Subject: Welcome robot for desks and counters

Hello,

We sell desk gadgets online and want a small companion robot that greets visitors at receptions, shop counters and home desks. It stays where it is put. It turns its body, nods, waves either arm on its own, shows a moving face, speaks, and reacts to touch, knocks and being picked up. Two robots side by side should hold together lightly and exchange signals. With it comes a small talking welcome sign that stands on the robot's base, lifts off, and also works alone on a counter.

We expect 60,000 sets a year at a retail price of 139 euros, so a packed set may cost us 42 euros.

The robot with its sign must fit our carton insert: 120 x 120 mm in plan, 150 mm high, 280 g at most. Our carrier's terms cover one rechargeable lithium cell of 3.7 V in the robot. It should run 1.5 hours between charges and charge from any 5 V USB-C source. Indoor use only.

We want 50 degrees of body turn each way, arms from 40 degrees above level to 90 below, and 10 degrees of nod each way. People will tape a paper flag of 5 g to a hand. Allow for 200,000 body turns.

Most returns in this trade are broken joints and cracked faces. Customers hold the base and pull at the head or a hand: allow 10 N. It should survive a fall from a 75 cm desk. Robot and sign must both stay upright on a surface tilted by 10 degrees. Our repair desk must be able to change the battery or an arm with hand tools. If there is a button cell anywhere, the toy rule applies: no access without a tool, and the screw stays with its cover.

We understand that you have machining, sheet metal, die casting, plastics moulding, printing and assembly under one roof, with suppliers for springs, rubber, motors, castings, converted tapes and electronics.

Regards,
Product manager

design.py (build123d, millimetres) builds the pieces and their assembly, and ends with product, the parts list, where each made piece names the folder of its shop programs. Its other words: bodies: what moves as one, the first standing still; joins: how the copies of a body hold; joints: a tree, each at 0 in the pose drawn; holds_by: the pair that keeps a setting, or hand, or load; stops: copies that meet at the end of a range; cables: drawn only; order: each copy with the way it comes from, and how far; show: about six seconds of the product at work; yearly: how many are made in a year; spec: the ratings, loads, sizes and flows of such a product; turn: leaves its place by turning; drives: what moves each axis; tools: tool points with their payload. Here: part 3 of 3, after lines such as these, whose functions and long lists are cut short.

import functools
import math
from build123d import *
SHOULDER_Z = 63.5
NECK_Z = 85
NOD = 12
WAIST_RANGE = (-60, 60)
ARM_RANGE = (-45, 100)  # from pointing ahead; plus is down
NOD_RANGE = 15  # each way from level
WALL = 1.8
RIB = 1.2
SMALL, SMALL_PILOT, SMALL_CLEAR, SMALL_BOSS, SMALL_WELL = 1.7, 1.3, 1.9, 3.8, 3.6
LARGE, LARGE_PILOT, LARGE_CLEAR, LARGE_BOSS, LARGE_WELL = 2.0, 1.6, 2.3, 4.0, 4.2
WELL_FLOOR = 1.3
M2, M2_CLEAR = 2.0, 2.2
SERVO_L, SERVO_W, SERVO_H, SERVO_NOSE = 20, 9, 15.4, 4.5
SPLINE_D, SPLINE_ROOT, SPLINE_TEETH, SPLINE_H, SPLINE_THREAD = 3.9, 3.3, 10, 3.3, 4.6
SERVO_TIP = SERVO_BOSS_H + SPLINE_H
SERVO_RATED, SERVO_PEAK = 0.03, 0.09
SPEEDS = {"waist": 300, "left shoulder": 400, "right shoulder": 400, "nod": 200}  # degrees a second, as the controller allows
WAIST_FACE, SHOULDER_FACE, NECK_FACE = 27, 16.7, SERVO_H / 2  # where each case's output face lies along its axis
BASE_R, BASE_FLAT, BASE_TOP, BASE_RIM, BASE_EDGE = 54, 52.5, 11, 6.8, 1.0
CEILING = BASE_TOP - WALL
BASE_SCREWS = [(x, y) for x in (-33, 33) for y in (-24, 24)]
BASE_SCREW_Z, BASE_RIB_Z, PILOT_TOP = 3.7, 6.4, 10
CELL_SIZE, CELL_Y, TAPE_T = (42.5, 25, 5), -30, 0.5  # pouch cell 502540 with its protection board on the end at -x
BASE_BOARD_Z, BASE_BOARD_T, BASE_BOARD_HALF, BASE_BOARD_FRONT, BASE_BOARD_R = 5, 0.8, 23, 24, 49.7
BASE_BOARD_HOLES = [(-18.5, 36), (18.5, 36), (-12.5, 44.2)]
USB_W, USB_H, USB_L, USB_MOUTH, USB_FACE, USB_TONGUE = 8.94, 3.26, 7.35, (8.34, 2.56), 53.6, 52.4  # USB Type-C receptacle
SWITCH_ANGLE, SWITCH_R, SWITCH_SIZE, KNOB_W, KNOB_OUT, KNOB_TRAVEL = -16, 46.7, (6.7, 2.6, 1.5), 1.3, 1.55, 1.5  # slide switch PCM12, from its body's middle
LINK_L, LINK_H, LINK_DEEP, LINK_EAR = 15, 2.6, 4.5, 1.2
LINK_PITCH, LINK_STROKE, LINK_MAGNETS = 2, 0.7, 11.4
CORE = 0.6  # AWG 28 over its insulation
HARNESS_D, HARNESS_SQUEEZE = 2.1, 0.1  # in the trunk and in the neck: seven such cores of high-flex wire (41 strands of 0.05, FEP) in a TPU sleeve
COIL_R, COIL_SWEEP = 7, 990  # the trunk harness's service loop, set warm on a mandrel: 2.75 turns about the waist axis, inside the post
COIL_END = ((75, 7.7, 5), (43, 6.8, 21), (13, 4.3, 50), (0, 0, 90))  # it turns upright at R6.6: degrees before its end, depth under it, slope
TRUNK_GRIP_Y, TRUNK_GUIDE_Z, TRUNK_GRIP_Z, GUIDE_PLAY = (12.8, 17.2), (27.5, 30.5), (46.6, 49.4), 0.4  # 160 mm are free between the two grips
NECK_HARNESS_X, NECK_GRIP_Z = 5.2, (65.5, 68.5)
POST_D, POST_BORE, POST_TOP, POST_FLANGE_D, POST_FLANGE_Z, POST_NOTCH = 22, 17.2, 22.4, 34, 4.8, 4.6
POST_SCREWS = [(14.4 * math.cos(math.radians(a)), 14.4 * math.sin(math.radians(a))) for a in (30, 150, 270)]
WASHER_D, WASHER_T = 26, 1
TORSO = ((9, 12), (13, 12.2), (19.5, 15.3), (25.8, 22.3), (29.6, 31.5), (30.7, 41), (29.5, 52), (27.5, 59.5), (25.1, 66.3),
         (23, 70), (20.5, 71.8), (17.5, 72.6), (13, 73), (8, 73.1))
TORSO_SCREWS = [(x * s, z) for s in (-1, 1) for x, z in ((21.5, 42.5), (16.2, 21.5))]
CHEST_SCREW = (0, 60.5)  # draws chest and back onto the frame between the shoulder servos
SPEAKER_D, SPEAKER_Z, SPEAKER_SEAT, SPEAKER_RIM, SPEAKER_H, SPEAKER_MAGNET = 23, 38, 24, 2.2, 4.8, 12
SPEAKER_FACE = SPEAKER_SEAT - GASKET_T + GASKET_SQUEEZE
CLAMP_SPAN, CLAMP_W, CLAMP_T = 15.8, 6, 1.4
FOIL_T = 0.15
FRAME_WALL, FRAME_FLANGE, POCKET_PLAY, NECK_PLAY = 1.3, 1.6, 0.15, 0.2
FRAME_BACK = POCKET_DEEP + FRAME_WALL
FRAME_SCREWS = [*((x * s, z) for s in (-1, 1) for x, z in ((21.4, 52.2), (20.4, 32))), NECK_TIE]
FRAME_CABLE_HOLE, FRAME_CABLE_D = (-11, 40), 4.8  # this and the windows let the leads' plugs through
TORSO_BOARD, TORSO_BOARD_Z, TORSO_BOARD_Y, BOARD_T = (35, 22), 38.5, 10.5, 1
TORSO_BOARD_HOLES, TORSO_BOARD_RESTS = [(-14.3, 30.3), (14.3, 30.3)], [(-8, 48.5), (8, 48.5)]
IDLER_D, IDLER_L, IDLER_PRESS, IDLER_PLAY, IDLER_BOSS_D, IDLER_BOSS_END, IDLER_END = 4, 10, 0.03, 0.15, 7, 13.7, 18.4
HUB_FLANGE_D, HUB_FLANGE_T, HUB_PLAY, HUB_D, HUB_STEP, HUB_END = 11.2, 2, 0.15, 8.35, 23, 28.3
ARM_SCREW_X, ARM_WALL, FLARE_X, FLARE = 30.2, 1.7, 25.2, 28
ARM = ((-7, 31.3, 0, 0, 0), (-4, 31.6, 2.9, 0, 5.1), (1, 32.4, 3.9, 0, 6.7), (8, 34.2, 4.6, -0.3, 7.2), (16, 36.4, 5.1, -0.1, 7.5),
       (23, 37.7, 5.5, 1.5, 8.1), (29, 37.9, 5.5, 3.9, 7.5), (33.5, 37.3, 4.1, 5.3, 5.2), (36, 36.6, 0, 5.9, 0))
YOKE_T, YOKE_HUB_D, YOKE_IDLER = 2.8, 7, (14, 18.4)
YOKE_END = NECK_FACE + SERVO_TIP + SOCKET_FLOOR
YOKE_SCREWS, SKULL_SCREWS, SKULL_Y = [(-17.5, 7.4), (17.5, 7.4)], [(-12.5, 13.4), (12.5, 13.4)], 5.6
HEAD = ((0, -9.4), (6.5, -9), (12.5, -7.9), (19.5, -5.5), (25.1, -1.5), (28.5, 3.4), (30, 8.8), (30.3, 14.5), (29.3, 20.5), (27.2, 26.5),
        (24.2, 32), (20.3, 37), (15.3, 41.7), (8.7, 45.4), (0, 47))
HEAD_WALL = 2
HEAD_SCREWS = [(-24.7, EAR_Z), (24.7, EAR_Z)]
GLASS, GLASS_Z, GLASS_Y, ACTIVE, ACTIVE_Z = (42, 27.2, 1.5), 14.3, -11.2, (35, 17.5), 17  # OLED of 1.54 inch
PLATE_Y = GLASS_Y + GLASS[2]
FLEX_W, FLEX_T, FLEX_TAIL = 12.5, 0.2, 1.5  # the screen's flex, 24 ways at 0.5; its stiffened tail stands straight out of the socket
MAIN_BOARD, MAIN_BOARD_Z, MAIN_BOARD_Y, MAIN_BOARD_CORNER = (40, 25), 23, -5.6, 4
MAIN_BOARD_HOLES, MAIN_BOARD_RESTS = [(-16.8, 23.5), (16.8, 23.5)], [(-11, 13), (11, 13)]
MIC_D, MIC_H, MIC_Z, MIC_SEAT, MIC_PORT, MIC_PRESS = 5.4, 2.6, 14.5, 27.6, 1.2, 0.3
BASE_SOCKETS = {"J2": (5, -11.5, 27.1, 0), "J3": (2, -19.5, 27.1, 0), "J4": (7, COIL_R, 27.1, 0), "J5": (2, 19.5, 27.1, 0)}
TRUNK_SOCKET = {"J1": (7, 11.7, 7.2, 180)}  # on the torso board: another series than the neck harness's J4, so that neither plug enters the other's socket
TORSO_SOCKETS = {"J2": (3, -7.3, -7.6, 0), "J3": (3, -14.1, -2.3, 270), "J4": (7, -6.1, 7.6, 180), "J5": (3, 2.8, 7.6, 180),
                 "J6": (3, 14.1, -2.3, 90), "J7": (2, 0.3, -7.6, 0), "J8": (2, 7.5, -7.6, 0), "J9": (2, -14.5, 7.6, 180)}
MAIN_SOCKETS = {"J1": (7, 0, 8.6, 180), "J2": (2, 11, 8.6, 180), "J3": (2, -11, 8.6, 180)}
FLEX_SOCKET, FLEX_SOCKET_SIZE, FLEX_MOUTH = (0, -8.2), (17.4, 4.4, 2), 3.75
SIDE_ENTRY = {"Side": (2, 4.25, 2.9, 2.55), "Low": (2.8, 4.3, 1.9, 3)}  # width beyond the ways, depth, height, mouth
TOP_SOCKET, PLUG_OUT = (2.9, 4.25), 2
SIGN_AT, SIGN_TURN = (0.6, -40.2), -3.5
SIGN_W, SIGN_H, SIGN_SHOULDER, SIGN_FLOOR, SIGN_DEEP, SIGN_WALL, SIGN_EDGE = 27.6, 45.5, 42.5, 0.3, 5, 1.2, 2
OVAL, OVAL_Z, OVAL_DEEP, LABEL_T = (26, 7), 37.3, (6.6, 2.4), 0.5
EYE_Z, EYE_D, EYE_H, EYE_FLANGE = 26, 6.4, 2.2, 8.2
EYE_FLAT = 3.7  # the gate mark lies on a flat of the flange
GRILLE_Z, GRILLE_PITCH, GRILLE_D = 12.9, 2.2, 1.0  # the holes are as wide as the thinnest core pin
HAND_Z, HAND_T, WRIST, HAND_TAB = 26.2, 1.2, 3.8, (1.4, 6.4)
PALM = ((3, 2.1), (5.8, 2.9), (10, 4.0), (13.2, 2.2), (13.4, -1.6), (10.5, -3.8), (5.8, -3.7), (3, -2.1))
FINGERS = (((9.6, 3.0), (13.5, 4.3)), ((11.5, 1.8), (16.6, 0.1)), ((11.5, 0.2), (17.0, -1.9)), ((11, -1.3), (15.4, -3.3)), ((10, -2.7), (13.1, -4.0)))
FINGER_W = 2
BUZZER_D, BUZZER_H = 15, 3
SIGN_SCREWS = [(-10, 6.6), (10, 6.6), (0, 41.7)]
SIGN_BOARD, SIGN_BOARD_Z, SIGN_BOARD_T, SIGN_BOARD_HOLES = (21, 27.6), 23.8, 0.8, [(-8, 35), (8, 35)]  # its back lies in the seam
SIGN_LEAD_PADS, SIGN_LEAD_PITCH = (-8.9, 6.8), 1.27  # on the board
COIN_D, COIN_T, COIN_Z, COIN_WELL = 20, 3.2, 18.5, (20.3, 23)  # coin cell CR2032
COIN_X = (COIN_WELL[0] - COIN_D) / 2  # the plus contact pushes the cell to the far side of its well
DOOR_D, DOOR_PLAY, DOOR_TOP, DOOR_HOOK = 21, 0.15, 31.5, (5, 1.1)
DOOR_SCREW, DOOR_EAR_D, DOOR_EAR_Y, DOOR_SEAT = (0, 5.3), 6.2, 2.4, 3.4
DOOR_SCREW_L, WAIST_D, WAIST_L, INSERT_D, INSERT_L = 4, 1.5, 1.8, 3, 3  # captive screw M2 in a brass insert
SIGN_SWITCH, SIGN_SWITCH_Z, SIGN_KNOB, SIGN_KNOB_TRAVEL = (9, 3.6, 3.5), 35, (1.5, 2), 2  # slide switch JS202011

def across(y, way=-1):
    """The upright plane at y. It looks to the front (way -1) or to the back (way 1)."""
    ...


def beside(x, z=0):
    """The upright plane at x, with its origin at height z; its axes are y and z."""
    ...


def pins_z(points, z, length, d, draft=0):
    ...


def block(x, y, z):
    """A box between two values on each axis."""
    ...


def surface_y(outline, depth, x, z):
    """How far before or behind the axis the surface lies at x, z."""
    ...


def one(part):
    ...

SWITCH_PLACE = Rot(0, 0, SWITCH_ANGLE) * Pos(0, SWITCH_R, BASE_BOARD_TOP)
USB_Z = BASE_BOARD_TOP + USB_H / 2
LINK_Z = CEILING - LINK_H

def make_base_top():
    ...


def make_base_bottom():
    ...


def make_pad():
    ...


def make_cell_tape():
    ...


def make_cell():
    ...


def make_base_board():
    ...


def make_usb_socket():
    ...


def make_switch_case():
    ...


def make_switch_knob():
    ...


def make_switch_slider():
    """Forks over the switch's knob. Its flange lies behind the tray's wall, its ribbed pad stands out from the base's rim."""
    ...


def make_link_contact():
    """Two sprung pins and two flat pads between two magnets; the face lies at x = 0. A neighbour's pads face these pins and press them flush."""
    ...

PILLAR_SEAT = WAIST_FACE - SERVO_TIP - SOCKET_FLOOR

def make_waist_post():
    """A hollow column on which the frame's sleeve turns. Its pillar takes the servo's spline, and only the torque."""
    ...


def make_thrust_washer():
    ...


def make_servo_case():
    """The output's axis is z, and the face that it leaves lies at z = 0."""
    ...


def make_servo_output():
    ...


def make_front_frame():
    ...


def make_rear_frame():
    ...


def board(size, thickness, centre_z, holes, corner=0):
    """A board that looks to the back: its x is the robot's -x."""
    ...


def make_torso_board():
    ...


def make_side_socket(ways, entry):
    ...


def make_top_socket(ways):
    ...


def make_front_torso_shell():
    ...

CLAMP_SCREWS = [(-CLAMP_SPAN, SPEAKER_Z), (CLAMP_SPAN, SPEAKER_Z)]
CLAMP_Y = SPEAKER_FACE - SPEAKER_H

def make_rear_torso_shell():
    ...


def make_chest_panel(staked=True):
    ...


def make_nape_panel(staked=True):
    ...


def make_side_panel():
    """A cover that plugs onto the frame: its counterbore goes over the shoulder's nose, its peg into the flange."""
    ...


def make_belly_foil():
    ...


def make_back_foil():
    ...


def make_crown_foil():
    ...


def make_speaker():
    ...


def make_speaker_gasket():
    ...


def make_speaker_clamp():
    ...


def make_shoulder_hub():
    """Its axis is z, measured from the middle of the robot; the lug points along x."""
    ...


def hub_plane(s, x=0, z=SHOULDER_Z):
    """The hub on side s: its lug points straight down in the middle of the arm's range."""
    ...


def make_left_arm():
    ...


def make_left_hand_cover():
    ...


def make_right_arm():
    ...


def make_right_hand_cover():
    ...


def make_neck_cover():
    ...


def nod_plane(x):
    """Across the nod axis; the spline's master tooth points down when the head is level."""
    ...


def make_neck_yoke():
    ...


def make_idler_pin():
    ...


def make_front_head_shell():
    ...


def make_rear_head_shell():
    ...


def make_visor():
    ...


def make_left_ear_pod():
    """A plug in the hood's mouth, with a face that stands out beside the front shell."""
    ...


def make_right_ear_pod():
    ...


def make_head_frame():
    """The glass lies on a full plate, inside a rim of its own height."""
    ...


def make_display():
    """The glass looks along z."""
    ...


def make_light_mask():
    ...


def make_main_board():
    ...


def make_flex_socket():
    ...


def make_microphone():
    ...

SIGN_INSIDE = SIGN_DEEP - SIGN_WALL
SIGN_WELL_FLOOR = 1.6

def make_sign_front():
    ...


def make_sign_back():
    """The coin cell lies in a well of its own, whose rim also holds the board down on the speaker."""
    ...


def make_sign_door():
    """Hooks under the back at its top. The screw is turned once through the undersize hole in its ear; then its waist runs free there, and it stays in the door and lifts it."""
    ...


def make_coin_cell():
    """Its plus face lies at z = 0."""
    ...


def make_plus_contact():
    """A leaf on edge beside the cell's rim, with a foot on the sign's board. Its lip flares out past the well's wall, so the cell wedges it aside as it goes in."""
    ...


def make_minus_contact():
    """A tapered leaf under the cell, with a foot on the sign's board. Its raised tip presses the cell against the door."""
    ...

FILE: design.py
def make_sign_switch_case():
    w, d, h = SIGN_SWITCH
    slot = (SIGN_KNOB[0] + SIGN_KNOB_TRAVEL) / 2
    with BuildPart() as part:
        add(block((-w / 2, w / 2), (-d / 2, d / 2), (0, h)))
        add(block((-slot, slot), (-SIGN_KNOB[0] / 2 - 0.05, SIGN_KNOB[0] / 2 + 0.05), (1, h)), mode=Mode.SUBTRACT)
        add(block((-slot, slot), (-d / 2 + 0.4, d / 2 - 0.4), (1, h - 0.4)), mode=Mode.SUBTRACT)
    return one(part)


def make_sign_switch_knob():
    half, (_, d, h) = SIGN_KNOB[0] / 2, SIGN_SWITCH
    with BuildPart() as part:
        add(block((-half, half), (-half, half), (1.05, h + SIGN_KNOB[1])))
        add(block((-half, half), (-d / 2 + 0.45, d / 2 - 0.45), (1.05, h - 0.45)))
    return one(part)


LABEL = (OVAL[0] - 0.4, OVAL[1] - 0.4)


def make_sign_face():
    with BuildPart() as part:
        with BuildSketch():
            Ellipse(*LABEL)
        extrude(amount=LABEL_T)
    return one(part)


def make_sign_hand():
    """The wrist leaves the sign at x = 0."""
    with BuildPart() as part:
        with BuildSketch() as outline:
            Polygon(*PALM[::-1], align=None)
            fillet(outline.vertices(), 1.5)
            for root, tip in FINGERS:
                a, b = Vector(root), Vector(tip)
                with Locations((a + b) / 2):
                    SlotCenterToCenter((b - a).length, FINGER_W, rotation=math.degrees(math.atan2(b.Y - a.Y, b.X - a.X)))
            with Locations((-SIGN_WALL - 0.1, 0)):
                Rectangle(6, WRIST, align=(Align.MIN, Align.CENTER))
                Rectangle(*HAND_TAB, align=(Align.MAX, Align.CENTER))
            with Locations((0.05, 0)):  # the sleeve's edge bears on the shell
                Rectangle(1, WRIST + 0.8, align=(Align.MIN, Align.CENTER))
        extrude(amount=HAND_T / 2, both=True)
    return one(part)


def lens(depth, low):
    """The sensor's dome, depth under its skin; the sign's wall lies under z = 0."""
    ball = (EYE_D ** 2 / 4 + EYE_H ** 2) / (2 * EYE_H)
    with BuildPart() as part:
        with Locations((0, 0, EYE_H - ball)):
            Sphere(ball - depth, rotation=(0, 90, 0))
        split(bisect_by=Plane.XY.offset(EYE_H - ball + math.sqrt((ball - depth) ** 2 - (EYE_D / 2 - depth) ** 2)))
        extrude(part.faces().filter_by(GeomType.PLANE)[0], amount=part.part.bounding_box().min.Z - low)
    return one(part)


def make_sign_lens():
    with BuildPart() as part:
        add(lens(0, -SIGN_WALL))
        add(pins_z([(0, 0)], -SIGN_WALL, -1, EYE_FLANGE))
        split(bisect_by=beside(EYE_FLAT), keep=Keep.BOTTOM)
        add(lens(1, -SIGN_WALL - 2), mode=Mode.SUBTRACT)
    return one(part)


def make_sign_speaker():
    with BuildPart() as part:
        add(pins_z([(0, 0)], 0, -2, BUZZER_D))
        add(pins_z([(0, 0)], 0, -BUZZER_H, BUZZER_D / 2))
        add(pins_z([(0, 0)], -0.6, 0.6, BUZZER_D / 2, 78), mode=Mode.SUBTRACT)
    return one(part)


def make_sign_board():
    return board(SIGN_BOARD, SIGN_BOARD_T, SIGN_BOARD_Z, SIGN_BOARD_HOLES)


# ======== standard screws: the head bears at z = 0
def make_screw(d, length, head_d, head_h, point):
    with BuildPart() as part:
        with BuildSketch(Plane.XZ):
            tip = (0.1 * d, -length) if point else (0.38 * d, -length)
            Polygon((0, -length), tip, (d / 2, -length + (0.8 if point else 0.12) * d), (d / 2, 0), (head_d / 2, 0), (head_d / 2, 0.55 * head_h), (0.34 * head_d, head_h), (0, head_h), align=None)
        revolve(axis=Axis.Z)
        with BuildSketch(Plane.XY.offset(head_h)):
            Rectangle(d, 0.25 * d)
            Rectangle(0.25 * d, d)
        extrude(amount=-0.55 * head_h, mode=Mode.SUBTRACT)
    return one(part)


def make_tapping_screw(d, length):
    return make_screw(d, length, round(1.9 * d, 1), 0.83 * d, True)


def make_machine_screw(length):
    return make_screw(M2, length, 4, 1.6, False)


def make_door_screw():
    with BuildPart() as part:
        add(make_machine_screw(DOOR_SCREW_L))
        with BuildSketch():
            Circle(M2)
            Circle(WAIST_D / 2, mode=Mode.SUBTRACT)
        extrude(amount=-WAIST_L, mode=Mode.SUBTRACT)
    return one(part)


def make_insert():
    with BuildPart() as part:
        with BuildSketch():
            Circle(INSERT_D / 2)
            Circle(M2 / 2, mode=Mode.SUBTRACT)
        extrude(amount=-INSERT_L)
    return one(part)


# ======== places
def facing(at, way):
    return Location(Plane(at, z_dir=way))


HEAD_PLACE = Pos(0, 0, NECK_Z) * Rot(NOD, 0, 0)
SIGN_PLACE = Pos(*SIGN_AT, BASE_TOP) * Rot(0, 0, SIGN_TURN)
BASE_BOARD_PLACE = Pos(0, 0, BASE_BOARD_Z)
TORSO_BOARD_PLACE = Pos(0, 0, TORSO_BOARD_Z) * Location(across(TORSO_BOARD_Y, 1))
MAIN_BOARD_PLACE = HEAD_PLACE * Pos(0, 0, MAIN_BOARD_Z) * Location(across(MAIN_BOARD_Y, 1))
SIGN_BOARD_PLACE = SIGN_PLACE * Pos(0, 0, SIGN_BOARD_Z) * Location(across(-SIGN_BOARD_T, 1))
SIGN_SWITCH_PLACE = SIGN_PLACE * Pos(0, 0, SIGN_SWITCH_Z) * Location(across(0, 1))
SERVO_PLACES = [Location(Plane((0, 0, WAIST_FACE), x_dir=(1, 0, 0), z_dir=(0, 0, -1))),
                *(Location(Plane((s * SHOULDER_FACE, 0, SHOULDER_Z), x_dir=(0, 0, -1), z_dir=(s, 0, 0))) for s in (1, -1)),
                Location(Plane((NECK_FACE, 0, NECK_Z), x_dir=(0, 0, -1), z_dir=(1, 0, 0)))]
OUTPUT_PLACES = [SERVO_PLACES[0], *(Location(hub_plane(s, SHOULDER_FACE)) for s in (1, -1)), HEAD_PLACE * Location(nod_plane(NECK_FACE))]
BASE_B, TORSO_B, MAIN_B = "Base board-1", "Torso board-1", "Main board-1"
BOARDS = ((BASE_B, BASE_BOARD_PLACE, BASE_SOCKETS, "Low"),
          (TORSO_B, TORSO_BOARD_PLACE * Pos(0, 0, BOARD_T), TRUNK_SOCKET, "Low"),
          (TORSO_B, TORSO_BOARD_PLACE * Pos(0, 0, BOARD_T), TORSO_SOCKETS, "Side"),
          (MAIN_B, MAIN_BOARD_PLACE * Pos(0, 0, BOARD_T), MAIN_SOCKETS, "Top"))
SOCKETS = {}  # (board, reference) -> piece, copy, place
for board_name, board_face, table, entry in BOARDS:
    for reference, (ways, x, y, turn) in table.items():
        kind = f"{entry} socket {ways} way"
        SOCKETS[board_name, reference] = (kind, f"{kind}-{1 + sum(k == kind for k, *_ in SOCKETS.values())}", board_face * Pos(x, y, 0) * Rot(0, 180 * (board_name == BASE_B), turn))


def sockets(entry, ways):
    shape = make_top_socket(ways) if entry == "Top" else make_side_socket(ways, entry)
    return [place * shape for kind, _, place in SOCKETS.values() if kind == f"{entry} socket {ways} way"]


UP, DOWN, FRONT, BACK, LEFT, RIGHT = (0, 0, 1), (0, 0, -1), (0, -1, 0), (0, 1, 0), (1, 0, 0), (-1, 0, 0)
SCREWS_4 = {"base board": [facing((x, y, BASE_BOARD_Z), DOWN) for x, y in BASE_BOARD_HOLES],
            "torso board": [facing((x, TORSO_BOARD_Y + BOARD_T, z), BACK) for x, z in TORSO_BOARD_HOLES],
            "main board": [HEAD_PLACE * facing((x, MAIN_BOARD_Y + BOARD_T, z), BACK) for x, z in MAIN_BOARD_HOLES],
            "sign board": [SIGN_PLACE * facing((x, 0, z), BACK) for x, z in SIGN_BOARD_HOLES]}
SCREWS_5 = {"post": [facing((x, y, POST_FLANGE_Z), DOWN) for x, y in POST_SCREWS],
            "base": [facing((x, y, BASE_SCREW_Z), DOWN) for x, y in BASE_SCREWS],
            "frame": [facing((x, FRAME_FLANGE, z), BACK) for x, z in FRAME_SCREWS],
            "clamp": [facing((x, CLAMP_Y - CLAMP_T, z), FRONT) for x, z in CLAMP_SCREWS],
            "sign": [SIGN_PLACE * facing((x, SIGN_WELL_FLOOR, z), BACK) for x, z in SIGN_SCREWS]}
SCREWS_8 = {"yoke": [HEAD_PLACE * facing((x, YOKE_T / 2, z), BACK) for x, z in YOKE_SCREWS],
            "face": [HEAD_PLACE * facing((x, YOKE_T / 2, z), BACK) for x, z in HEAD_SCREWS],
            "skull": [HEAD_PLACE * facing((x, SKULL_Y + WELL_FLOOR, z), BACK) for x, z in SKULL_SCREWS]}
SCREWS_10 = [facing((x, FRAME_FLANGE + WELL_FLOOR, z), BACK) for x, z in TORSO_SCREWS]

if __name__ == "__main__":
    link, case, output, hub, panel, cover, hand = (make_link_contact(), make_servo_case(), make_servo_output(), make_shoulder_hub(), make_side_panel(),
                                                        make_neck_cover(), make_sign_hand())
    screw_4, screw_5, screw_8, screw_10, screw_20 = (make_tapping_screw(*size) for size in ((SMALL, 4.5), (SMALL, 5), (LARGE, 8), (LARGE, 10), (LARGE, 20)))
    spline_screw, arm_screw = make_machine_screw(5), make_machine_screw(12)
    assembly = Compound(children=[
        Location() * make_base_top(),  # Base top-1
        Location() * make_base_bottom(),  # Base bottom-1
        Location() * make_pad(),  # Pad-1
        Pos(0, CELL_Y, CEILING - TAPE_T) * make_cell_tape(),  # Cell tape-1
        Pos(0, CELL_Y, CEILING - TAPE_T) * make_cell(),  # Cell-1
        BASE_BOARD_PLACE * make_base_board(),  # Base board-1
        Pos(0, USB_FACE, USB_Z) * make_usb_socket(),  # USB socket-1
        SWITCH_PLACE * make_switch_case(),  # Switch case-1
        SWITCH_PLACE * Pos(KNOB_TRAVEL / 2, 0, 0) * make_switch_knob(),  # Switch knob-1
        SWITCH_PLACE * Pos(KNOB_TRAVEL / 2, 0, 0.05) * make_switch_slider(),  # Switch slider-1
        *[Rot(0, 0, a) * Pos(BASE_FLAT, 0, LINK_Z) * link for a in (0, 180)],  # Link contact
        Location() * make_waist_post(),  # Waist post-1
        Pos(0, 0, BASE_TOP) * make_thrust_washer(),  # Thrust washer-1
        *[place * case for place in SERVO_PLACES],  # Servo case
        *[place * output for place in OUTPUT_PLACES],  # Servo output
        Location() * make_front_frame(),  # Front frame-1
        Location() * make_rear_frame(),  # Rear frame-1
        TORSO_BOARD_PLACE * make_torso_board(),  # Torso board-1
        Location() * make_front_torso_shell(),  # Front torso shell-1
        Location() * make_rear_torso_shell(),  # Rear torso shell-1
        Location() * make_chest_panel(),  # Chest panel-1
        Location() * make_nape_panel(),  # Nape panel-1
        *[Rot(0, 0, a) * panel for a in (0, 180)],  # Side panel
        Location() * make_belly_foil(),  # Belly electrode-1
        Location() * make_back_foil(),  # Back electrode-1
        facing((0, SPEAKER_FACE, SPEAKER_Z), BACK) * make_speaker(),  # Speaker-1
        facing((0, SPEAKER_FACE, SPEAKER_Z), BACK) * make_speaker_gasket(),  # Speaker gasket-1
        Pos(0, 0, SPEAKER_Z) * Location(across(CLAMP_Y)) * make_speaker_clamp(),  # Speaker clamp-1
        *[Location(hub_plane(s)) * hub for s in (1, -1)],  # Shoulder hub
        Pos(0, 0, SHOULDER_Z) * make_left_arm(),  # Left arm-1
        Pos(0, 0, SHOULDER_Z) * make_right_arm(),  # Right arm-1
        Pos(0, 0, SHOULDER_Z) * make_left_hand_cover(),  # Left hand cover-1
        Pos(0, 0, SHOULDER_Z) * make_right_hand_cover(),  # Right hand cover-1
        *[Rot(0, 0, a) * cover for a in (0, 180)],  # Neck cover
        HEAD_PLACE * make_neck_yoke(),  # Neck yoke-1
        facing((-IDLER_END, 0, NECK_Z), LEFT) * make_idler_pin(),  # Idler pin-1
        HEAD_PLACE * make_head_frame(),  # Head frame-1

        HEAD_PLACE * Pos(0, 0, GLASS_Z) * Location(across(PLATE_Y)) * make_display(),  # Display-1
        HEAD_PLACE * Pos(0, 0, ACTIVE_Z) * Location(across(GLASS_Y)) * make_light_mask(),  # Light mask-1
        MAIN_BOARD_PLACE * make_main_board(),  # Main board-1
        MAIN_BOARD_PLACE * Pos(*FLEX_SOCKET, BOARD_T) * make_flex_socket(),  # Flex socket-1
        HEAD_PLACE * make_front_head_shell(),  # Front head shell-1
        HEAD_PLACE * make_rear_head_shell(),  # Rear head shell-1
        HEAD_PLACE * make_visor(),  # Visor-1
        HEAD_PLACE * make_left_ear_pod(),  # Left ear pod-1
        HEAD_PLACE * make_right_ear_pod(),  # Right ear pod-1
        HEAD_PLACE * make_crown_foil(),  # Crown electrode-1
        HEAD_PLACE * facing((0, MIC_SEAT, MIC_Z), BACK) * make_microphone(),  # Microphone-1
        *sockets("Low", 2),  # Low socket 2 way
        *sockets("Low", 5),  # Low socket 5 way
        *sockets("Low", 7),  # Low socket 7 way
        *sockets("Side", 2),  # Side socket 2 way
        *sockets("Side", 3),  # Side socket 3 way
        *sockets("Side", 7),  # Side socket 7 way
        *sockets("Top", 2),  # Top socket 2 way
        *sockets("Top", 7),  # Top socket 7 way
        SIGN_PLACE * make_sign_front(),  # Sign front-1
        SIGN_PLACE * make_sign_back(),  # Sign back-1
        SIGN_PLACE * Pos(0, 0, OVAL_Z) * Location(across(-OVAL_DEEP[0])) * make_sign_face(),  # Sign face-1
        *[SIGN_PLACE * Rot(0, 0, a) * Pos(SIGN_W / 2, 0, HAND_Z) * Location(across(0)) * hand for a in (0, 180)],  # Sign hand
        SIGN_PLACE * facing((0, -SIGN_DEEP, EYE_Z), FRONT) * make_sign_lens(),  # Sign lens-1
        SIGN_PLACE * facing((0, -SIGN_INSIDE, GRILLE_Z), FRONT) * make_sign_speaker(),  # Sign speaker-1
        SIGN_BOARD_PLACE * make_sign_board(),  # Sign board-1
        SIGN_SWITCH_PLACE * make_sign_switch_case(),  # Sign switch case-1
        SIGN_SWITCH_PLACE * Pos(SIGN_KNOB_TRAVEL / 2, 0, 0) * make_sign_switch_knob(),  # Sign switch knob-1
        SIGN_PLACE * make_plus_contact(),  # Plus contact-1
        SIGN_PLACE * make_minus_contact(),  # Minus contact-1
        SIGN_PLACE * facing((COIN_X, SIGN_INSIDE, COIN_Z), BACK) * make_coin_cell(),  # Coin cell-1
        SIGN_PLACE * make_sign_door(),  # Sign door-1
        SIGN_PLACE * facing((DOOR_SCREW[0], DOOR_EAR_Y, DOOR_SCREW[1]), BACK) * make_insert(),  # Door insert-1
        SIGN_PLACE * facing((DOOR_SCREW[0], DOOR_SEAT, DOOR_SCREW[1]), BACK) * make_door_screw(),  # Door screw-1
        *[place * screw_4 for places in SCREWS_4.values() for place in places],  # Short screw
        *[place * screw_5 for places in SCREWS_5.values() for place in places],  # Case screw
        *[place * screw_8 for places in SCREWS_8.values() for place in places],  # Head screw
        *[place * screw_10 for place in SCREWS_10],  # Torso screw
        facing((CHEST_SCREW[0], FRAME_BACK + WELL_FLOOR, CHEST_SCREW[1]), BACK) * screw_20,  # Chest screw-1
        *[place * spline_screw for place in (facing((0, 0, PILLAR_SEAT), DOWN), facing((YOKE_END, 0, NECK_Z), LEFT))],  # Spline screw
        *[facing((s * ARM_SCREW_X, 0, SHOULDER_Z), (s, 0, 0)) * arm_screw for s in (1, -1)],  # Arm screw
    ])


# ======== the product
def made(name, material, finish, **more):
    return {name: {"folder": name.lower().replace(" ", "_"), "material": material, "finish": finish, **more}}


def bought(name, what, finish, material, grams, **more):
    return {name: {"bought": what, "finish": finish, "material": material, "grams": grams, **more}}


def copies(name, *numbers):
    return [f"{name}-{n}" for n in numbers or (1,)]


def screws(name, table, group):
    before = sum(len(places) for places in list(table.values())[:list(table).index(group)])
    return copies(name, *range(before + 1, before + 1 + len(table[group])))


def sockets_on(board_copy):
    return [copy for (on, _), (_, copy, _) in SOCKETS.items() if on == board_copy]


def point(place, p):
    return [round(v, 2) for v in (place * Pos(*p)).position]


def heading(place, way):
    return [round(v, 3) for v in ((place * Pos(*way)).position - place.position).normalized()]


def via(body, p, way, place=Location()):
    return [body, point(place, p), heading(place, way)]


def plug(body, board_copy, reference, sense, aside=0):
    """Where a cable leaves (sense 1) or enters (-1) the plug in a socket."""
    kind, _, place = SOCKETS[board_copy, reference]
    if kind.startswith("Top"):
        return via(body, (aside, 0, TOP_SOCKET[1] + PLUG_OUT), (0, 0, sense), place)
    _, _, high, front = SIDE_ENTRY[kind.split()[0]]
    return via(body, (aside, -front - PLUG_OUT, high / 2), (0, -sense, 0), place)


def cable(d, colour, *through):
    return {"d": d, "finish": f"{colour} rubber", "through": list(through)}


def on_coil(body, angle, z, slope):
    """A point of the trunk harness's coil, which winds clockwise from +x and climbs by the slope."""
    return via(body, (COIL_R, 0, z), (0, -math.cos(math.radians(slope)), math.sin(math.radians(slope))), Rot(0, 0, -angle))


def trunk_coil(steps=20):
    """The whole coil is free: it takes the waist's turn by winding up to R6.6 and opening to R7.5."""
    before, under, slope = COIL_END[0]
    even = [on_coil("base", (COIL_SWEEP - before) * k / steps, LOW_Z + (POST_TOP - under - LOW_Z) * k / steps, slope * (k > 0)) for k in range(steps)]
    return [*even, *(on_coil("torso", COIL_SWEEP - before, POST_TOP - under, slope) for before, under, slope in COIL_END)]


def put(names, way=None, travel=30, place=Location()):
    names = [names] if isinstance(names, str) else names
    return {"put": names, "from": heading(place, way), "travel": travel} if way else {"put": names}


def group(name, *steps):
    return {"group": name, "steps": list(steps)}


WHITE, MINT, BLACK, LILAC = "#f1f0ec plastic", "#45b5a0 plastic", "#17181a plastic", "#e4e0f0 plastic"
SERVO = "micro bus servo 20 x 9 x 20, 3 to 5 V, coreless motor, 260:1 metal spur gears, potentiometer, slip clutch, stall 0.09 N m at 0.3 A"
SWITCH, SIGN_POWER = "slide switch PCM12, SPDT 0.3 A, with side knob", "slide switch JS202011, DPDT 0.3 A"
FOIL = "self-adhesive copper foil touch electrode"
H, S = HEAD_PLACE, SIGN_PLACE
SHORT, CASE, SHELL = (functools.partial(screws, *pair) for pair in (("Short screw", SCREWS_4), ("Case screw", SCREWS_5), ("Head screw", SCREWS_8)))
LINK_X = BASE_FLAT - LINK_DEEP
SPEAKER_BACK = SPEAKER_FACE - SPEAKER_RIM
SERVO_CORES = (("black", -1), ("red", 0), ("white", 1))  # ground, supply and bus, and each one's place in the plug
TRUNK_WAY, NECK_WAY, LEAD_Y = FRAME_BACK + (HARNESS_D + GUIDE_PLAY) / 2, FRAME_BACK + HARNESS_D / 2, (FRAME_BACK + TORSO_BOARD_Y) / 2
LOW_Z = BASE_BOARD_Z - SIDE_ENTRY["Low"][2] / 2
FLEX_BACK, FLEX_Y, FLEX_Z = PLATE_Y + RIB + FLEX_T, MAIN_BOARD_Y + BOARD_T + 0.6, MAIN_BOARD_Z + FLEX_SOCKET[1] - FLEX_MOUTH  # behind the screen's plate; the socket's mouth

product = {
    "name": "Eilik desktop companion robot, with a welcome sign on its base",
    "yearly": 60000,
    "pieces": {
        # such pads are mostly silicone, which takes no common adhesive; this one is EPDM
        **made("Base top", "PC", WHITE), **made("Base bottom", "PC", WHITE), **made("Pad", "rubber EPDM", "light grey rubber"),
        **made("Cell tape", "foam", "black foam"), **made("Base board", "FR4", "green plastic"), **made("Switch slider", "acetal (POM)", WHITE),
        **made("Waist post", "acetal (POM)", WHITE), **made("Thrust washer", "acetal (POM)", WHITE),
        **made("Front frame", "ABS", BLACK), **made("Rear frame", "ABS", BLACK), **made("Torso board", "FR4", "green plastic"),
        **made("Front torso shell", "PC", WHITE), **made("Rear torso shell", "PC", WHITE),
        **made("Chest panel", "ABS", MINT, set=True), **made("Nape panel", "ABS", MINT, set=True), **made("Side panel", "ABS", MINT),
        **made("Speaker gasket", "foam", "black foam"), **made("Speaker clamp", "ABS", BLACK), **made("Shoulder hub", "acetal (POM)", WHITE),
        **made("Left arm", "ABS", MINT), **made("Right arm", "ABS", MINT), **made("Left hand cover", "ABS", WHITE), **made("Right hand cover", "ABS", WHITE),
        **made("Neck cover", "ABS", BLACK), **made("Neck yoke", "PA6-GF30", BLACK), **made("Head frame", "ABS", BLACK),
        **made("Light mask", "foam", "black foam"), **made("Main board", "FR4", "green plastic"),
        **made("Front head shell", "PC", WHITE), **made("Rear head shell", "PC", WHITE), **made("Visor", "PC", "#08090c plastic"),
        **made("Left ear pod", "ABS", "#98969c plastic"), **made("Right ear pod", "ABS", "#98969c plastic"),
        **made("Sign front", "ABS", LILAC), **made("Sign back", "ABS", LILAC), **made("Sign face", "PET", "#17792f plastic"),
        **made("Sign hand", "TPU", LILAC), **made("Sign lens", "PC", "#08090c plastic"), **made("Sign door", "ABS", LILAC), **made("Sign board", "FR4", "green plastic"),
        **bought("Servo case", SERVO, "#2b3f78 plastic", "PA6-GF30", 6.5),
        **bought("Servo output", SERVO, "brass", "brass C360", 0.5,
                 threads=[{"male": False, "d": M2, "pitch": 0.4, "from": [0, 0, SERVO_TIP], "to": [0, 0, SERVO_TIP - SPLINE_THREAD]}]),
        **bought("Cell", "lithium polymer pouch cell 502540, 3.7 V 450 mAh, with protection board and thermistor", "aluminium", "lithium cell", 10),
        **bought("USB socket", "USB Type-C receptacle, 5 V 3 A", "stainless steel", "stainless steel 304", 0.5),
        **bought("Switch case", SWITCH, "stainless steel", "stainless steel 304", 0.1), **bought("Switch knob", SWITCH, BLACK, "PA6", 0.02),
        **bought("Sign switch case", SIGN_POWER, "stainless steel", "stainless steel 304", 0.25), **bought("Sign switch knob", SIGN_POWER, BLACK, "PA6", 0.02),
        **bought("Coin cell", "coin cell CR2032, 3 V 220 mAh", "stainless steel", "stainless steel 304", 3),
        **bought("Plus contact", "coin cell contact, side leaf with a flared lead-in, spring temper, for soldering", "nickel", "phosphor bronze", 0.09, flexible=True),
        **bought("Minus contact", "coin cell contact, tapered bottom leaf, spring temper, for soldering", "nickel", "phosphor bronze", 0.07, flexible=True),
        **bought("Door screw", "captive pan head screw M2 x 4 with a waisted shank", "zinc steel", "cold-heading steel C10C", 0.2,
                 threads=[{"male": True, "d": M2, "pitch": 0.4, "from": [0, 0, -WAIST_L], "to": [0, 0, -DOOR_SCREW_L]}]),
        **bought("Link contact", "magnetic connector with 2 sprung pins of 1 mm stroke and 2 pads, 1 A", "#55565a plastic", "PA6", 0.9),
        **bought("Speaker", "speaker 23 mm, 4 ohm 3 W", "blackened steel", "steel DC01", 5.5),
        **bought("Sign speaker", "speaker 15 mm, 100 ohm 0.1 W", "blackened steel", "steel DC01", 1.2),
        **bought("Microphone", "electret microphone 4 mm in its rubber boot", "black rubber", "silicone", 0.2),
        **bought("Display", "OLED panel 1.54 inch, 128 x 64, cyan, SSD1309 on the glass, 24 way flex, 3.3 V logic and 12.5 V 20 mA", "#0c2a33 plastic", "glass", 4.5),
        **bought("Belly electrode", FOIL, "copper", "copper", 0.3), **bought("Back electrode", FOIL, "copper", "copper", 0.15),
        **bought("Crown electrode", FOIL, "copper", "copper", 0.2),
        **bought("Flex socket", "FPC socket 24 way, 0.5 mm pitch", "#e6dcc0 plastic", "PA6", 0.25),
        # only the sockets are soldered; each is drawn in one with the plug that pulls out of it
        **{kind: {"bought": f"JST {'SHL' if kind.startswith('Low') else 'SH'} {kind.lower()} with its keyed plug, 1 A a pin", "finish": "#efe8d4 plastic", "material": "PA6", "grams": 0.1}
           for kind, *_ in SOCKETS.values()},
        "Idler pin": {"bought": f"ISO2338 {IDLER_D}x{IDLER_L}"},
        "Short screw": {"bought": "TAPPING 1.7x4.5"}, "Case screw": {"bought": "TAPPING 1.7x5"}, "Head screw": {"bought": "TAPPING 2x8"},
        "Torso screw": {"bought": "TAPPING 2x10"}, "Chest screw": {"bought": "TAPPING 2x20"}, "Door insert": {"bought": f"INSERT M2x{INSERT_L}"},
        "Spline screw": {"bought": "ISO7045 M2x5"}, "Arm screw": {"bought": "ISO7045 M2x12"},  # both come with a nylon locking patch
    },
    "bodies": {
        "base": ["Base top-1", "Waist post-1", "Servo output-1"],
        "torso": ["Front frame-1", "Rear frame-1", TORSO_B, "Front torso shell-1", "Rear torso shell-1", "Chest panel-1", "Nape panel-1", "Belly electrode-1",
                  "Back electrode-1", "Speaker-1", "Speaker gasket-1", "Speaker clamp-1", *copies("Servo case", 1, 2, 3, 4), *copies("Side panel", 1, 2),
                  *copies("Neck cover", 1, 2), *sockets_on(TORSO_B), *SHORT("torso board"), *CASE("frame"), *CASE("clamp"), *copies("Torso screw", 1, 2, 3, 4), "Chest screw-1"],
        "left arm": ["Left arm-1", "Left hand cover-1", "Shoulder hub-1", "Servo output-2", "Arm screw-1"],
        "right arm": ["Right arm-1", "Right hand cover-1", "Shoulder hub-2", "Servo output-3", "Arm screw-2"],
        "head": ["Neck yoke-1", "Servo output-4", "Spline screw-2", "Idler pin-1", "Head frame-1", "Display-1", "Light mask-1", MAIN_B, "Flex socket-1",
                 "Front head shell-1", "Rear head shell-1", "Visor-1", "Left ear pod-1", "Right ear pod-1", "Crown electrode-1", "Microphone-1",
                 *sockets_on(MAIN_B), *SHORT("main board"), *SHELL("yoke"), *SHELL("face"), *SHELL("skull")],
        "knob": ["Switch knob-1", "Switch slider-1"],
        "sign knob": ["Sign switch knob-1"],
    },
    # glue is a self-adhesive film or tape everywhere but at the sign's lens and at its seam, which is cemented so that only the door leads to the coin cell
    "joins": [
        ["Pad-1", "Base bottom-1", "glue"], ["Cell tape-1", "Base top-1", "glue"], ["Cell-1", "Cell tape-1", "glue"],
        ["USB socket-1", BASE_B, "solder"], ["Switch case-1", BASE_B, "solder"], ["Flex socket-1", MAIN_B, "solder"],
        *[[copy, on, "solder"] for (on, _), (_, copy, _) in SOCKETS.items()],
        *[[f"{name}-1", "Sign board-1", "solder"] for name in ("Sign switch case", "Plus contact", "Minus contact")], ["Door insert-1", "Sign back-1", "press"],
        ["Idler pin-1", "Neck yoke-1", "press"], ["Neck cover-1", "Front frame-1", "press"], ["Neck cover-2", "Rear frame-1", "press"],
        *[[panel, frame, "press"] for panel in copies("Side panel", 1, 2) for frame in ("Front frame-1", "Rear frame-1")],
        ["Chest panel-1", "Front torso shell-1", "stake"], ["Nape panel-1", "Rear torso shell-1", "stake"],
        ["Belly electrode-1", "Front torso shell-1", "glue"], ["Back electrode-1", "Rear torso shell-1", "glue"], ["Crown electrode-1", "Front head shell-1", "glue"],
        ["Left hand cover-1", "Left arm-1", "press"], ["Right hand cover-1", "Right arm-1", "press"],  # such covers mostly snap on; these hold by crush ribs and pry off
        ["Speaker gasket-1", "Speaker-1", "glue"], ["Display-1", "Head frame-1", "glue"], ["Light mask-1", "Display-1", "glue"],
        ["Visor-1", "Front head shell-1", "glue"], ["Microphone-1", "Rear head shell-1", "press"],
        ["Sign face-1", "Sign front-1", "glue"], ["Sign lens-1", "Sign front-1", "glue"], ["Sign back-1", "Sign front-1", "glue"], ["Sign front-1", "Base top-1", "rests"], ["Sign back-1", "Base top-1", "rests"],
    ],
    # The sign is a loose toy within the hands' sweep: while it stands on the base, the waist turns fully only with the trailing arm raised.
    "joints": [
        {"name": "waist", "type": "hinge", "on": "base", "moves": "torso", "at": [0, 0, BASE_TOP + WASHER_T], "axis": UP, "range": WAIST_RANGE},
        {"name": "left shoulder", "type": "hinge", "on": "torso", "moves": "left arm", "at": [HUB_STEP, 0, SHOULDER_Z], "axis": LEFT, "range": ARM_RANGE},
        {"name": "right shoulder", "type": "hinge", "on": "torso", "moves": "right arm", "at": [-HUB_STEP, 0, SHOULDER_Z], "axis": LEFT, "range": ARM_RANGE},
        {"name": "nod", "type": "hinge", "on": "torso", "moves": "head", "at": [0, 0, NECK_Z], "axis": LEFT, "range": [-NOD_RANGE - NOD, NOD_RANGE - NOD]},
        {"name": "power", "type": "slide", "on": "base", "moves": "knob", "at": point(SWITCH_PLACE, (0, 0, SWITCH_SIZE[2] / 2)), "axis": heading(SWITCH_PLACE, RIGHT),
         "range": [0, KNOB_TRAVEL], "holds_by": ["Switch knob-1", "Switch case-1"]},
        {"name": "sign power", "type": "slide", "on": "base", "moves": "sign knob", "at": point(SIGN_SWITCH_PLACE, (0, 0, SIGN_SWITCH[2] / 2)), "axis": heading(SIGN_SWITCH_PLACE, RIGHT),
         "range": [0, SIGN_KNOB_TRAVEL], "holds_by": ["Sign switch knob-1", "Sign switch case-1"]},
    ],
    "stops": [{"joint": joint, "at": at, "between": [f"{name} knob-1", f"{name} case-1"]}
              for joint, name, travel in (("power", "Switch", KNOB_TRAVEL), ("sign power", "Sign switch", SIGN_KNOB_TRAVEL)) for at in (0, travel)],
    "drives": [{"joint": joint, "by": [f"Servo case-{n}", f"Servo output-{n}"], "rated": SERVO_RATED, "peak": SERVO_PEAK, "speed": speed, "brake": False}
               for n, (joint, speed) in enumerate(SPEEDS.items(), 1)],
    "tools": [{"on": f"{side} arm-1", "at": [s * ARM[-3][1], -ARM[-3][0], SHOULDER_Z + ARM[-3][3]], "payload_kg": 0.005} for side, s in (("Left", 1), ("Right", -1))],
    # Rails
    #   VBUS  5 V from a 1 A adapter or a computer at the USB-C socket, through a 1.5 A fuse to the power-path charger, which draws 0.5 A at most.
    #         It feeds the robot first and charges with the rest, up to 0.44 A, watching the cell's thermistor. What the robot takes
    #         beyond that limit (1.2 A at its peak), or beyond what a weak port gives, comes from the cell.
    #   VSYS  3.7 V from the cell through a 2 A fuse, or 4.5 V from the charger: 0.3 A on average and 1.7 A with all servos stalled at full volume.
    #         The slide switch works two MOSFETs; off, they cut all four drives. Cell lead and trunk harness carry it on two AWG 28 cores
    #         and two pins of 1 A each way. On the torso board, a 1 A fuse guards each pair of servo leads and a 0.5 A fuse the neck harness.
    #   3V3   60 mA from the regulator on the main board: controller, flash, display logic, microphone and its amplifier.
    #   12V5  20 mA from the step-up converter on the main board: the display's panel.
    # Loads and inputs
    #   Four servos, 0.3 A each at stall, have their drivers and potentiometers inside: supply, ground and one bus wire from torso board J2, J3, J6, J5.
    #   A small controller on the base board, on the same bus, reads lift sensor, knock switch, cell voltage, charger and link contacts (J3, J5).
    #   It lies before the switch, and lights the charge lamp.
    #   Another on the torso board reads the belly (J8) and back (J9) electrodes, and mutes the class D amplifier of the speaker (J7).
    #   Display: main board's flex socket. Crown electrode: main board J2. Microphone: main board J3.
    #   Trunk harness: VSYS and ground twice, the USB pair, bus. Neck harness: VSYS, ground, sound and its return, the USB pair, bus.
    #   The trunk harness has SHL plugs at both ends and the neck harness SH plugs, so the two cannot be swapped.
    #   The sign has its own 3 V coin cell and switch; its voice chip drives its speaker.
    # Leads to a shell have a loop of 30 mm more, to plug them in before it is closed; they are drawn taut
    "cables": [
        *[cable(0.8, colour, via("base", (-CELL_SIZE[0] / 2, a - 23.5, 5), RIGHT), via("base", (a - 25.9, -18.9, 5), BACK), via("base", (a - 21.5, 0, 4.5), (0.3, 1, 0)),
                plug("base", BASE_B, "J2", -1, -a)) for a, colour in enumerate(("yellow", "black", "black", "red", "red"), -2)],
        *[cable(CORE, colour, via("base", (s * LINK_X, 1.5 - s * a, 7.4), (-s, 0, 0)), via("base", (s * 37, 6 - s * a, 5.4), (-s, 0.5, 0)), via("base", (s * 28, 10.5 - s * a, 5), (-s, 0.5, 0)),
                plug("base", BASE_B, reference, -1, a)) for s, reference in ((-1, "J3"), (1, "J5")) for colour, a in (("blue", -0.5), ("black", 0.5))],
        cable(HARNESS_D, "grey", plug("base", BASE_B, "J4", 1), via("base", (COIL_R, TRUNK_GRIP_Y[0], LOW_Z), FRONT), *trunk_coil(),
              via("torso", (0, TRUNK_WAY, TRUNK_GUIDE_Z[0]), UP), via("torso", (0, TRUNK_WAY, 50.7), UP), via("torso", (-5.85, 10.1, 57.2), (-1, 0.48, 0)), plug("torso", TORSO_B, "J1", -1)),
        *[cable(CORE, colour, via("torso", (12 - a * CORE, SERVO_W / 2, 39), (0, 1, -0.5)), via("torso", (11.2 - a * CORE, LEAD_Y, 33), DOWN), via("torso", (11 - a * 0.9, LEAD_Y, 26.3), DOWN),
                via("torso", (9.15 - a * 0.95, 10.65, 23.4), (-0.8, 1, 0)), plug("torso", TORSO_B, "J2", -1, a)) for colour, a in SERVO_CORES],
        *[cable(CORE, colour, via("torso", (s * (11 + a * CORE), SERVO_W / 2, 57), (0, 1, -0.5)), via("torso", (s * (12.5 + a * 0.7), LEAD_Y, 50), (s * 0.3, 0, -1)),
                via("torso", (s * (14.6 + a * 0.8), LEAD_Y, 40.2), DOWN), via("torso", (s * 18.65, LEAD_Y, 36.2 + a), (s, 0, 0)), via("torso", (s * 20.95, 10.65, 36.2 + a), BACK),
                plug("torso", TORSO_B, reference, -1, -s * a)) for s, reference in ((1, "J3"), (-1, "J6")) for colour, a in SERVO_CORES],
        *[cable(CORE, colour, via("torso", (a * CORE - 5, SERVO_W / 2, 78), (0, 0.7, -0.7)), via("torso", (a * CORE - 5, NECK_WAY, 73), DOWN), via("torso", (a * CORE - 5, NECK_WAY, 68), DOWN),
                via("torso", (a * 0.7 - 4.8, 12.8, 59.5), (0.1, 0.3, -1)), plug("torso", TORSO_B, "J5", -1, a)) for colour, a in SERVO_CORES],
        cable(HARNESS_D, "grey", plug("torso", TORSO_B, "J4", 1), via("torso", (NECK_HARNESS_X, NECK_WAY, NECK_GRIP_Z[0]), UP), via("torso", (NECK_HARNESS_X, NECK_WAY, 75), UP),
              via("head", (3, 11, 6), (-0.1, 0.3, 1), H), via("head", (0, 13, 22), UP, H), plug("head", MAIN_B, "J1", -1)),
        *[cable(CORE, colour, via("torso", (-0.3 - a, SPEAKER_BACK, 29.5), FRONT), via("torso", (-0.3 - a, 18.3, 26.4), DOWN), via("torso", (-0.3 - a, 15.6, 23.7), FRONT),
                plug("torso", TORSO_B, "J7", -1, a)) for colour, a in (("red", -0.5), ("black", 0.5))],
        cable(0.5, "green", via("torso", (11, surface_y(TORSO, WALL + FOIL_T, 11, 57), 57), (0.3, -1, 0)), plug("torso", TORSO_B, "J9", -1, -0.5)),
        cable(0.5, "yellow", via("torso", (FRAME_CABLE_HOLE[0], -surface_y(TORSO, WALL + FOIL_T, *FRAME_CABLE_HOLE), FRAME_CABLE_HOLE[1]), BACK),
              via("torso", (FRAME_CABLE_HOLE[0], 1.5, FRAME_CABLE_HOLE[1]), BACK), via("torso", (-11, LEAD_Y, 33), DOWN), via("torso", (-11, LEAD_Y, 26.3), DOWN),
              via("torso", (-9, 10.65, 23.3), (0.87, 1, 0)), plug("torso", TORSO_B, "J8", -1, -0.5)),
        cable(FLEX_T, "orange", via("head", (0, PLATE_Y - 0.4, GLASS_Z - GLASS[1] / 2), DOWN, H), via("head", (0, -9.2, -0.4), BACK, H), via("head", (0, FLEX_BACK, 1), UP, H),
              via("head", (0, FLEX_BACK, 5.8), UP, H), via("head", (0, -6.2, 7.9), (0, 1, 0.2), H),
              via("head", (FLEX_SOCKET[0], FLEX_Y, FLEX_Z - FLEX_TAIL), UP, H), via("head", (FLEX_SOCKET[0], FLEX_Y, FLEX_Z), UP, H)),
        cable(0.5, "yellow", via("head", (-9, -surface_y(HEAD, HEAD_WALL + FOIL_T, 9, 42), 42), (0, 0.6, -0.8), H), via("head", (-10.5, 4, 35.5), DOWN, H), plug("head", MAIN_B, "J2", -1)),
        *[cable(0.5, colour, via("head", (a, MIC_SEAT - MIC_H, MIC_Z), FRONT, H), via("head", (8 + a, 13, 26), (0.4, -0.7, 0.6), H),
                plug("head", MAIN_B, "J3", -1, a)) for colour, a in (("red", -0.5), ("black", 0.5))],
        *[cable(0.5, colour, via("base", (3 + k, 2 - SIGN_INSIDE, GRILLE_Z + 4), (0, 0.5, 1), S), via("base", (5.5 + 1.5 * k, -1.4, 22), (0.3, 0, 1), S),
                via("base", (7 + 1.6 * k, -3, 28.3 - 1.3 * k), (0.3, 0, 1), S),
                via("base", (-SIGN_LEAD_PADS[0], -SIGN_BOARD_T, SIGN_BOARD_Z + SIGN_LEAD_PADS[1] - k * SIGN_LEAD_PITCH), BACK, S)) for k, colour in enumerate(("red", "black"))],
    ],
    "order": [
        put("Base top-1"), put("Waist post-1", DOWN), put(CASE("post"), DOWN), put(copies("Link contact", 1, 2), DOWN), put("Switch slider-1", DOWN),
        group("base board", put(BASE_B), put(sockets_on(BASE_B), DOWN), put("USB socket-1", UP), put(["Switch case-1", "Switch knob-1"], UP)),
        put("@base board", DOWN), put(SHORT("base board"), DOWN), put("Cell tape-1", DOWN), put("Cell-1", DOWN), put("Thrust washer-1", UP),
        group("torso board", put(TORSO_B), put(sockets_on(TORSO_B), BACK)),
        group("left shoulder", put(["Servo case-2", "Servo output-2"]), put("Shoulder hub-1", LEFT)),
        group("right shoulder", put(["Servo case-3", "Servo output-3"]), put("Shoulder hub-2", RIGHT)),
        group("neck", put(["Servo case-4", "Servo output-4"]), {"put": ["Neck yoke-1"], "path": [[SPLINE_H + 1, 0, 0], [0, 0, 30]]}, put("Spline screw-2", LEFT), put("Idler pin-1", RIGHT)),
        group("frame", put("Front frame-1"), put(["Servo case-1", "Servo output-1"], BACK), put("@left shoulder", BACK), put("@right shoulder", BACK), put("@neck", BACK),
              put("Rear frame-1", BACK), put(CASE("frame"), BACK)),
        put("@frame", UP), put("Spline screw-1", DOWN), put("@torso board", BACK), put(SHORT("torso board"), BACK),
        put("Base bottom-1", DOWN), put(CASE("base"), DOWN), put("Pad-1", DOWN),
        put("Neck cover-1", FRONT), put("Neck cover-2", BACK), put("Side panel-1", LEFT), put("Side panel-2", RIGHT),
        group("chest", put("Front torso shell-1"), put("Chest panel-1", FRONT, 40), put("Belly electrode-1", BACK, 40)),
        group("back", put("Rear torso shell-1"), put("Nape panel-1", BACK, 40), put("Back electrode-1", FRONT, 40), put("Speaker gasket-1", FRONT, 40),
              put("Speaker-1", FRONT, 40), put("Speaker clamp-1", FRONT, 40), put(CASE("clamp"), FRONT, 40)),
        put("@chest", FRONT, 60), put("@back", BACK, 60), put([*copies("Torso screw", 1, 2, 3, 4), "Chest screw-1"], BACK, 40),
        group("main board", put(MAIN_B), put([*sockets_on(MAIN_B), "Flex socket-1"], BACK, place=H)),
        group("screen", put("Head frame-1"), put("Display-1", FRONT, place=H), put("Light mask-1", FRONT, place=H), put("@main board", BACK, place=H),
              put(SHORT("main board"), BACK, place=H)),
        put("@screen", FRONT, place=H), put(SHELL("yoke"), BACK, place=H),
        group("face", put("Front head shell-1"), put("Visor-1", FRONT, place=H), put("Crown electrode-1", BACK, place=H)),
        group("skull", put("Rear head shell-1"), put("Microphone-1", FRONT, 40, H), put(["Left ear pod-1", "Right ear pod-1"], FRONT, place=H)),
        put("@face", FRONT, 50, H), put(SHELL("face"), BACK, place=H), put("@skull", BACK, 50, H), put(SHELL("skull"), BACK, 40, H),
        put("Left arm-1", LEFT), put("Arm screw-1", LEFT), put("Left hand cover-1", LEFT),
        put("Right arm-1", RIGHT), put("Arm screw-2", RIGHT), put("Right hand cover-1", RIGHT),
        group("sign board", put("Sign board-1"), put(["Plus contact-1", "Minus contact-1"], BACK, place=S), put(["Sign switch case-1", "Sign switch knob-1"], BACK, place=S)),
        group("sign back", put("Sign back-1"), put("Door insert-1", BACK, place=S)),
        group("sign", put("Sign front-1"), put("Sign face-1", FRONT, place=S), put(["Sign lens-1", "Sign speaker-1"], BACK, place=S), put("@sign board", BACK, place=S),
              put(SHORT("sign board"), BACK, place=S), put(copies("Sign hand", 1, 2), BACK, place=S), put("@sign back", BACK, place=S), put(CASE("sign"), BACK, place=S),
              put("Coin cell-1", BACK, place=S),
              {"put": ["Sign door-1"], "turn": {"at": point(S, (0, SIGN_DEEP, DOOR_TOP)), "axis": heading(S, LEFT), "angle": 35},
               "path": [heading(S, (0, 1, -0.7)), [30 * v for v in heading(S, BACK)]]},
              put("Door screw-1", BACK, place=S)),
        {"put": ["@sign"], "path": [[0, 0, 2], [0, -40, 0]]},
    ],
    "show": [
        {"move": {"nod": -24, "left shoulder": 95, "right shoulder": 95}, "seconds": 1.0},
        {"move": {"nod": 2, "left shoulder": 0, "right shoulder": 0}, "seconds": 0.9},
        {"move": {"nod": -12, "left shoulder": -42, "right shoulder": -42}, "seconds": 0.5},
        {"move": {"waist": 55, "left shoulder": 30}, "seconds": 0.8},
        {"move": {"left shoulder": -42}, "seconds": 0.4},
        {"move": {"waist": -55, "nod": -26}, "seconds": 1.1},
        {"move": {"right shoulder": 30}, "seconds": 0.4},
        {"move": {"right shoulder": -42}, "seconds": 0.4},
        {"move": {"waist": 0, "nod": 0}, "seconds": 0.9},
        {"move": {"left shoulder": 0, "right shoulder": 0}, "seconds": 0.5},
    ],
    "spec": {"size": [2 * (BASE_FLAT + LINK_STROKE), 2 * BASE_R, 133], "grams": 244, "volts": 3.7, "run_hours": 1.5},
}
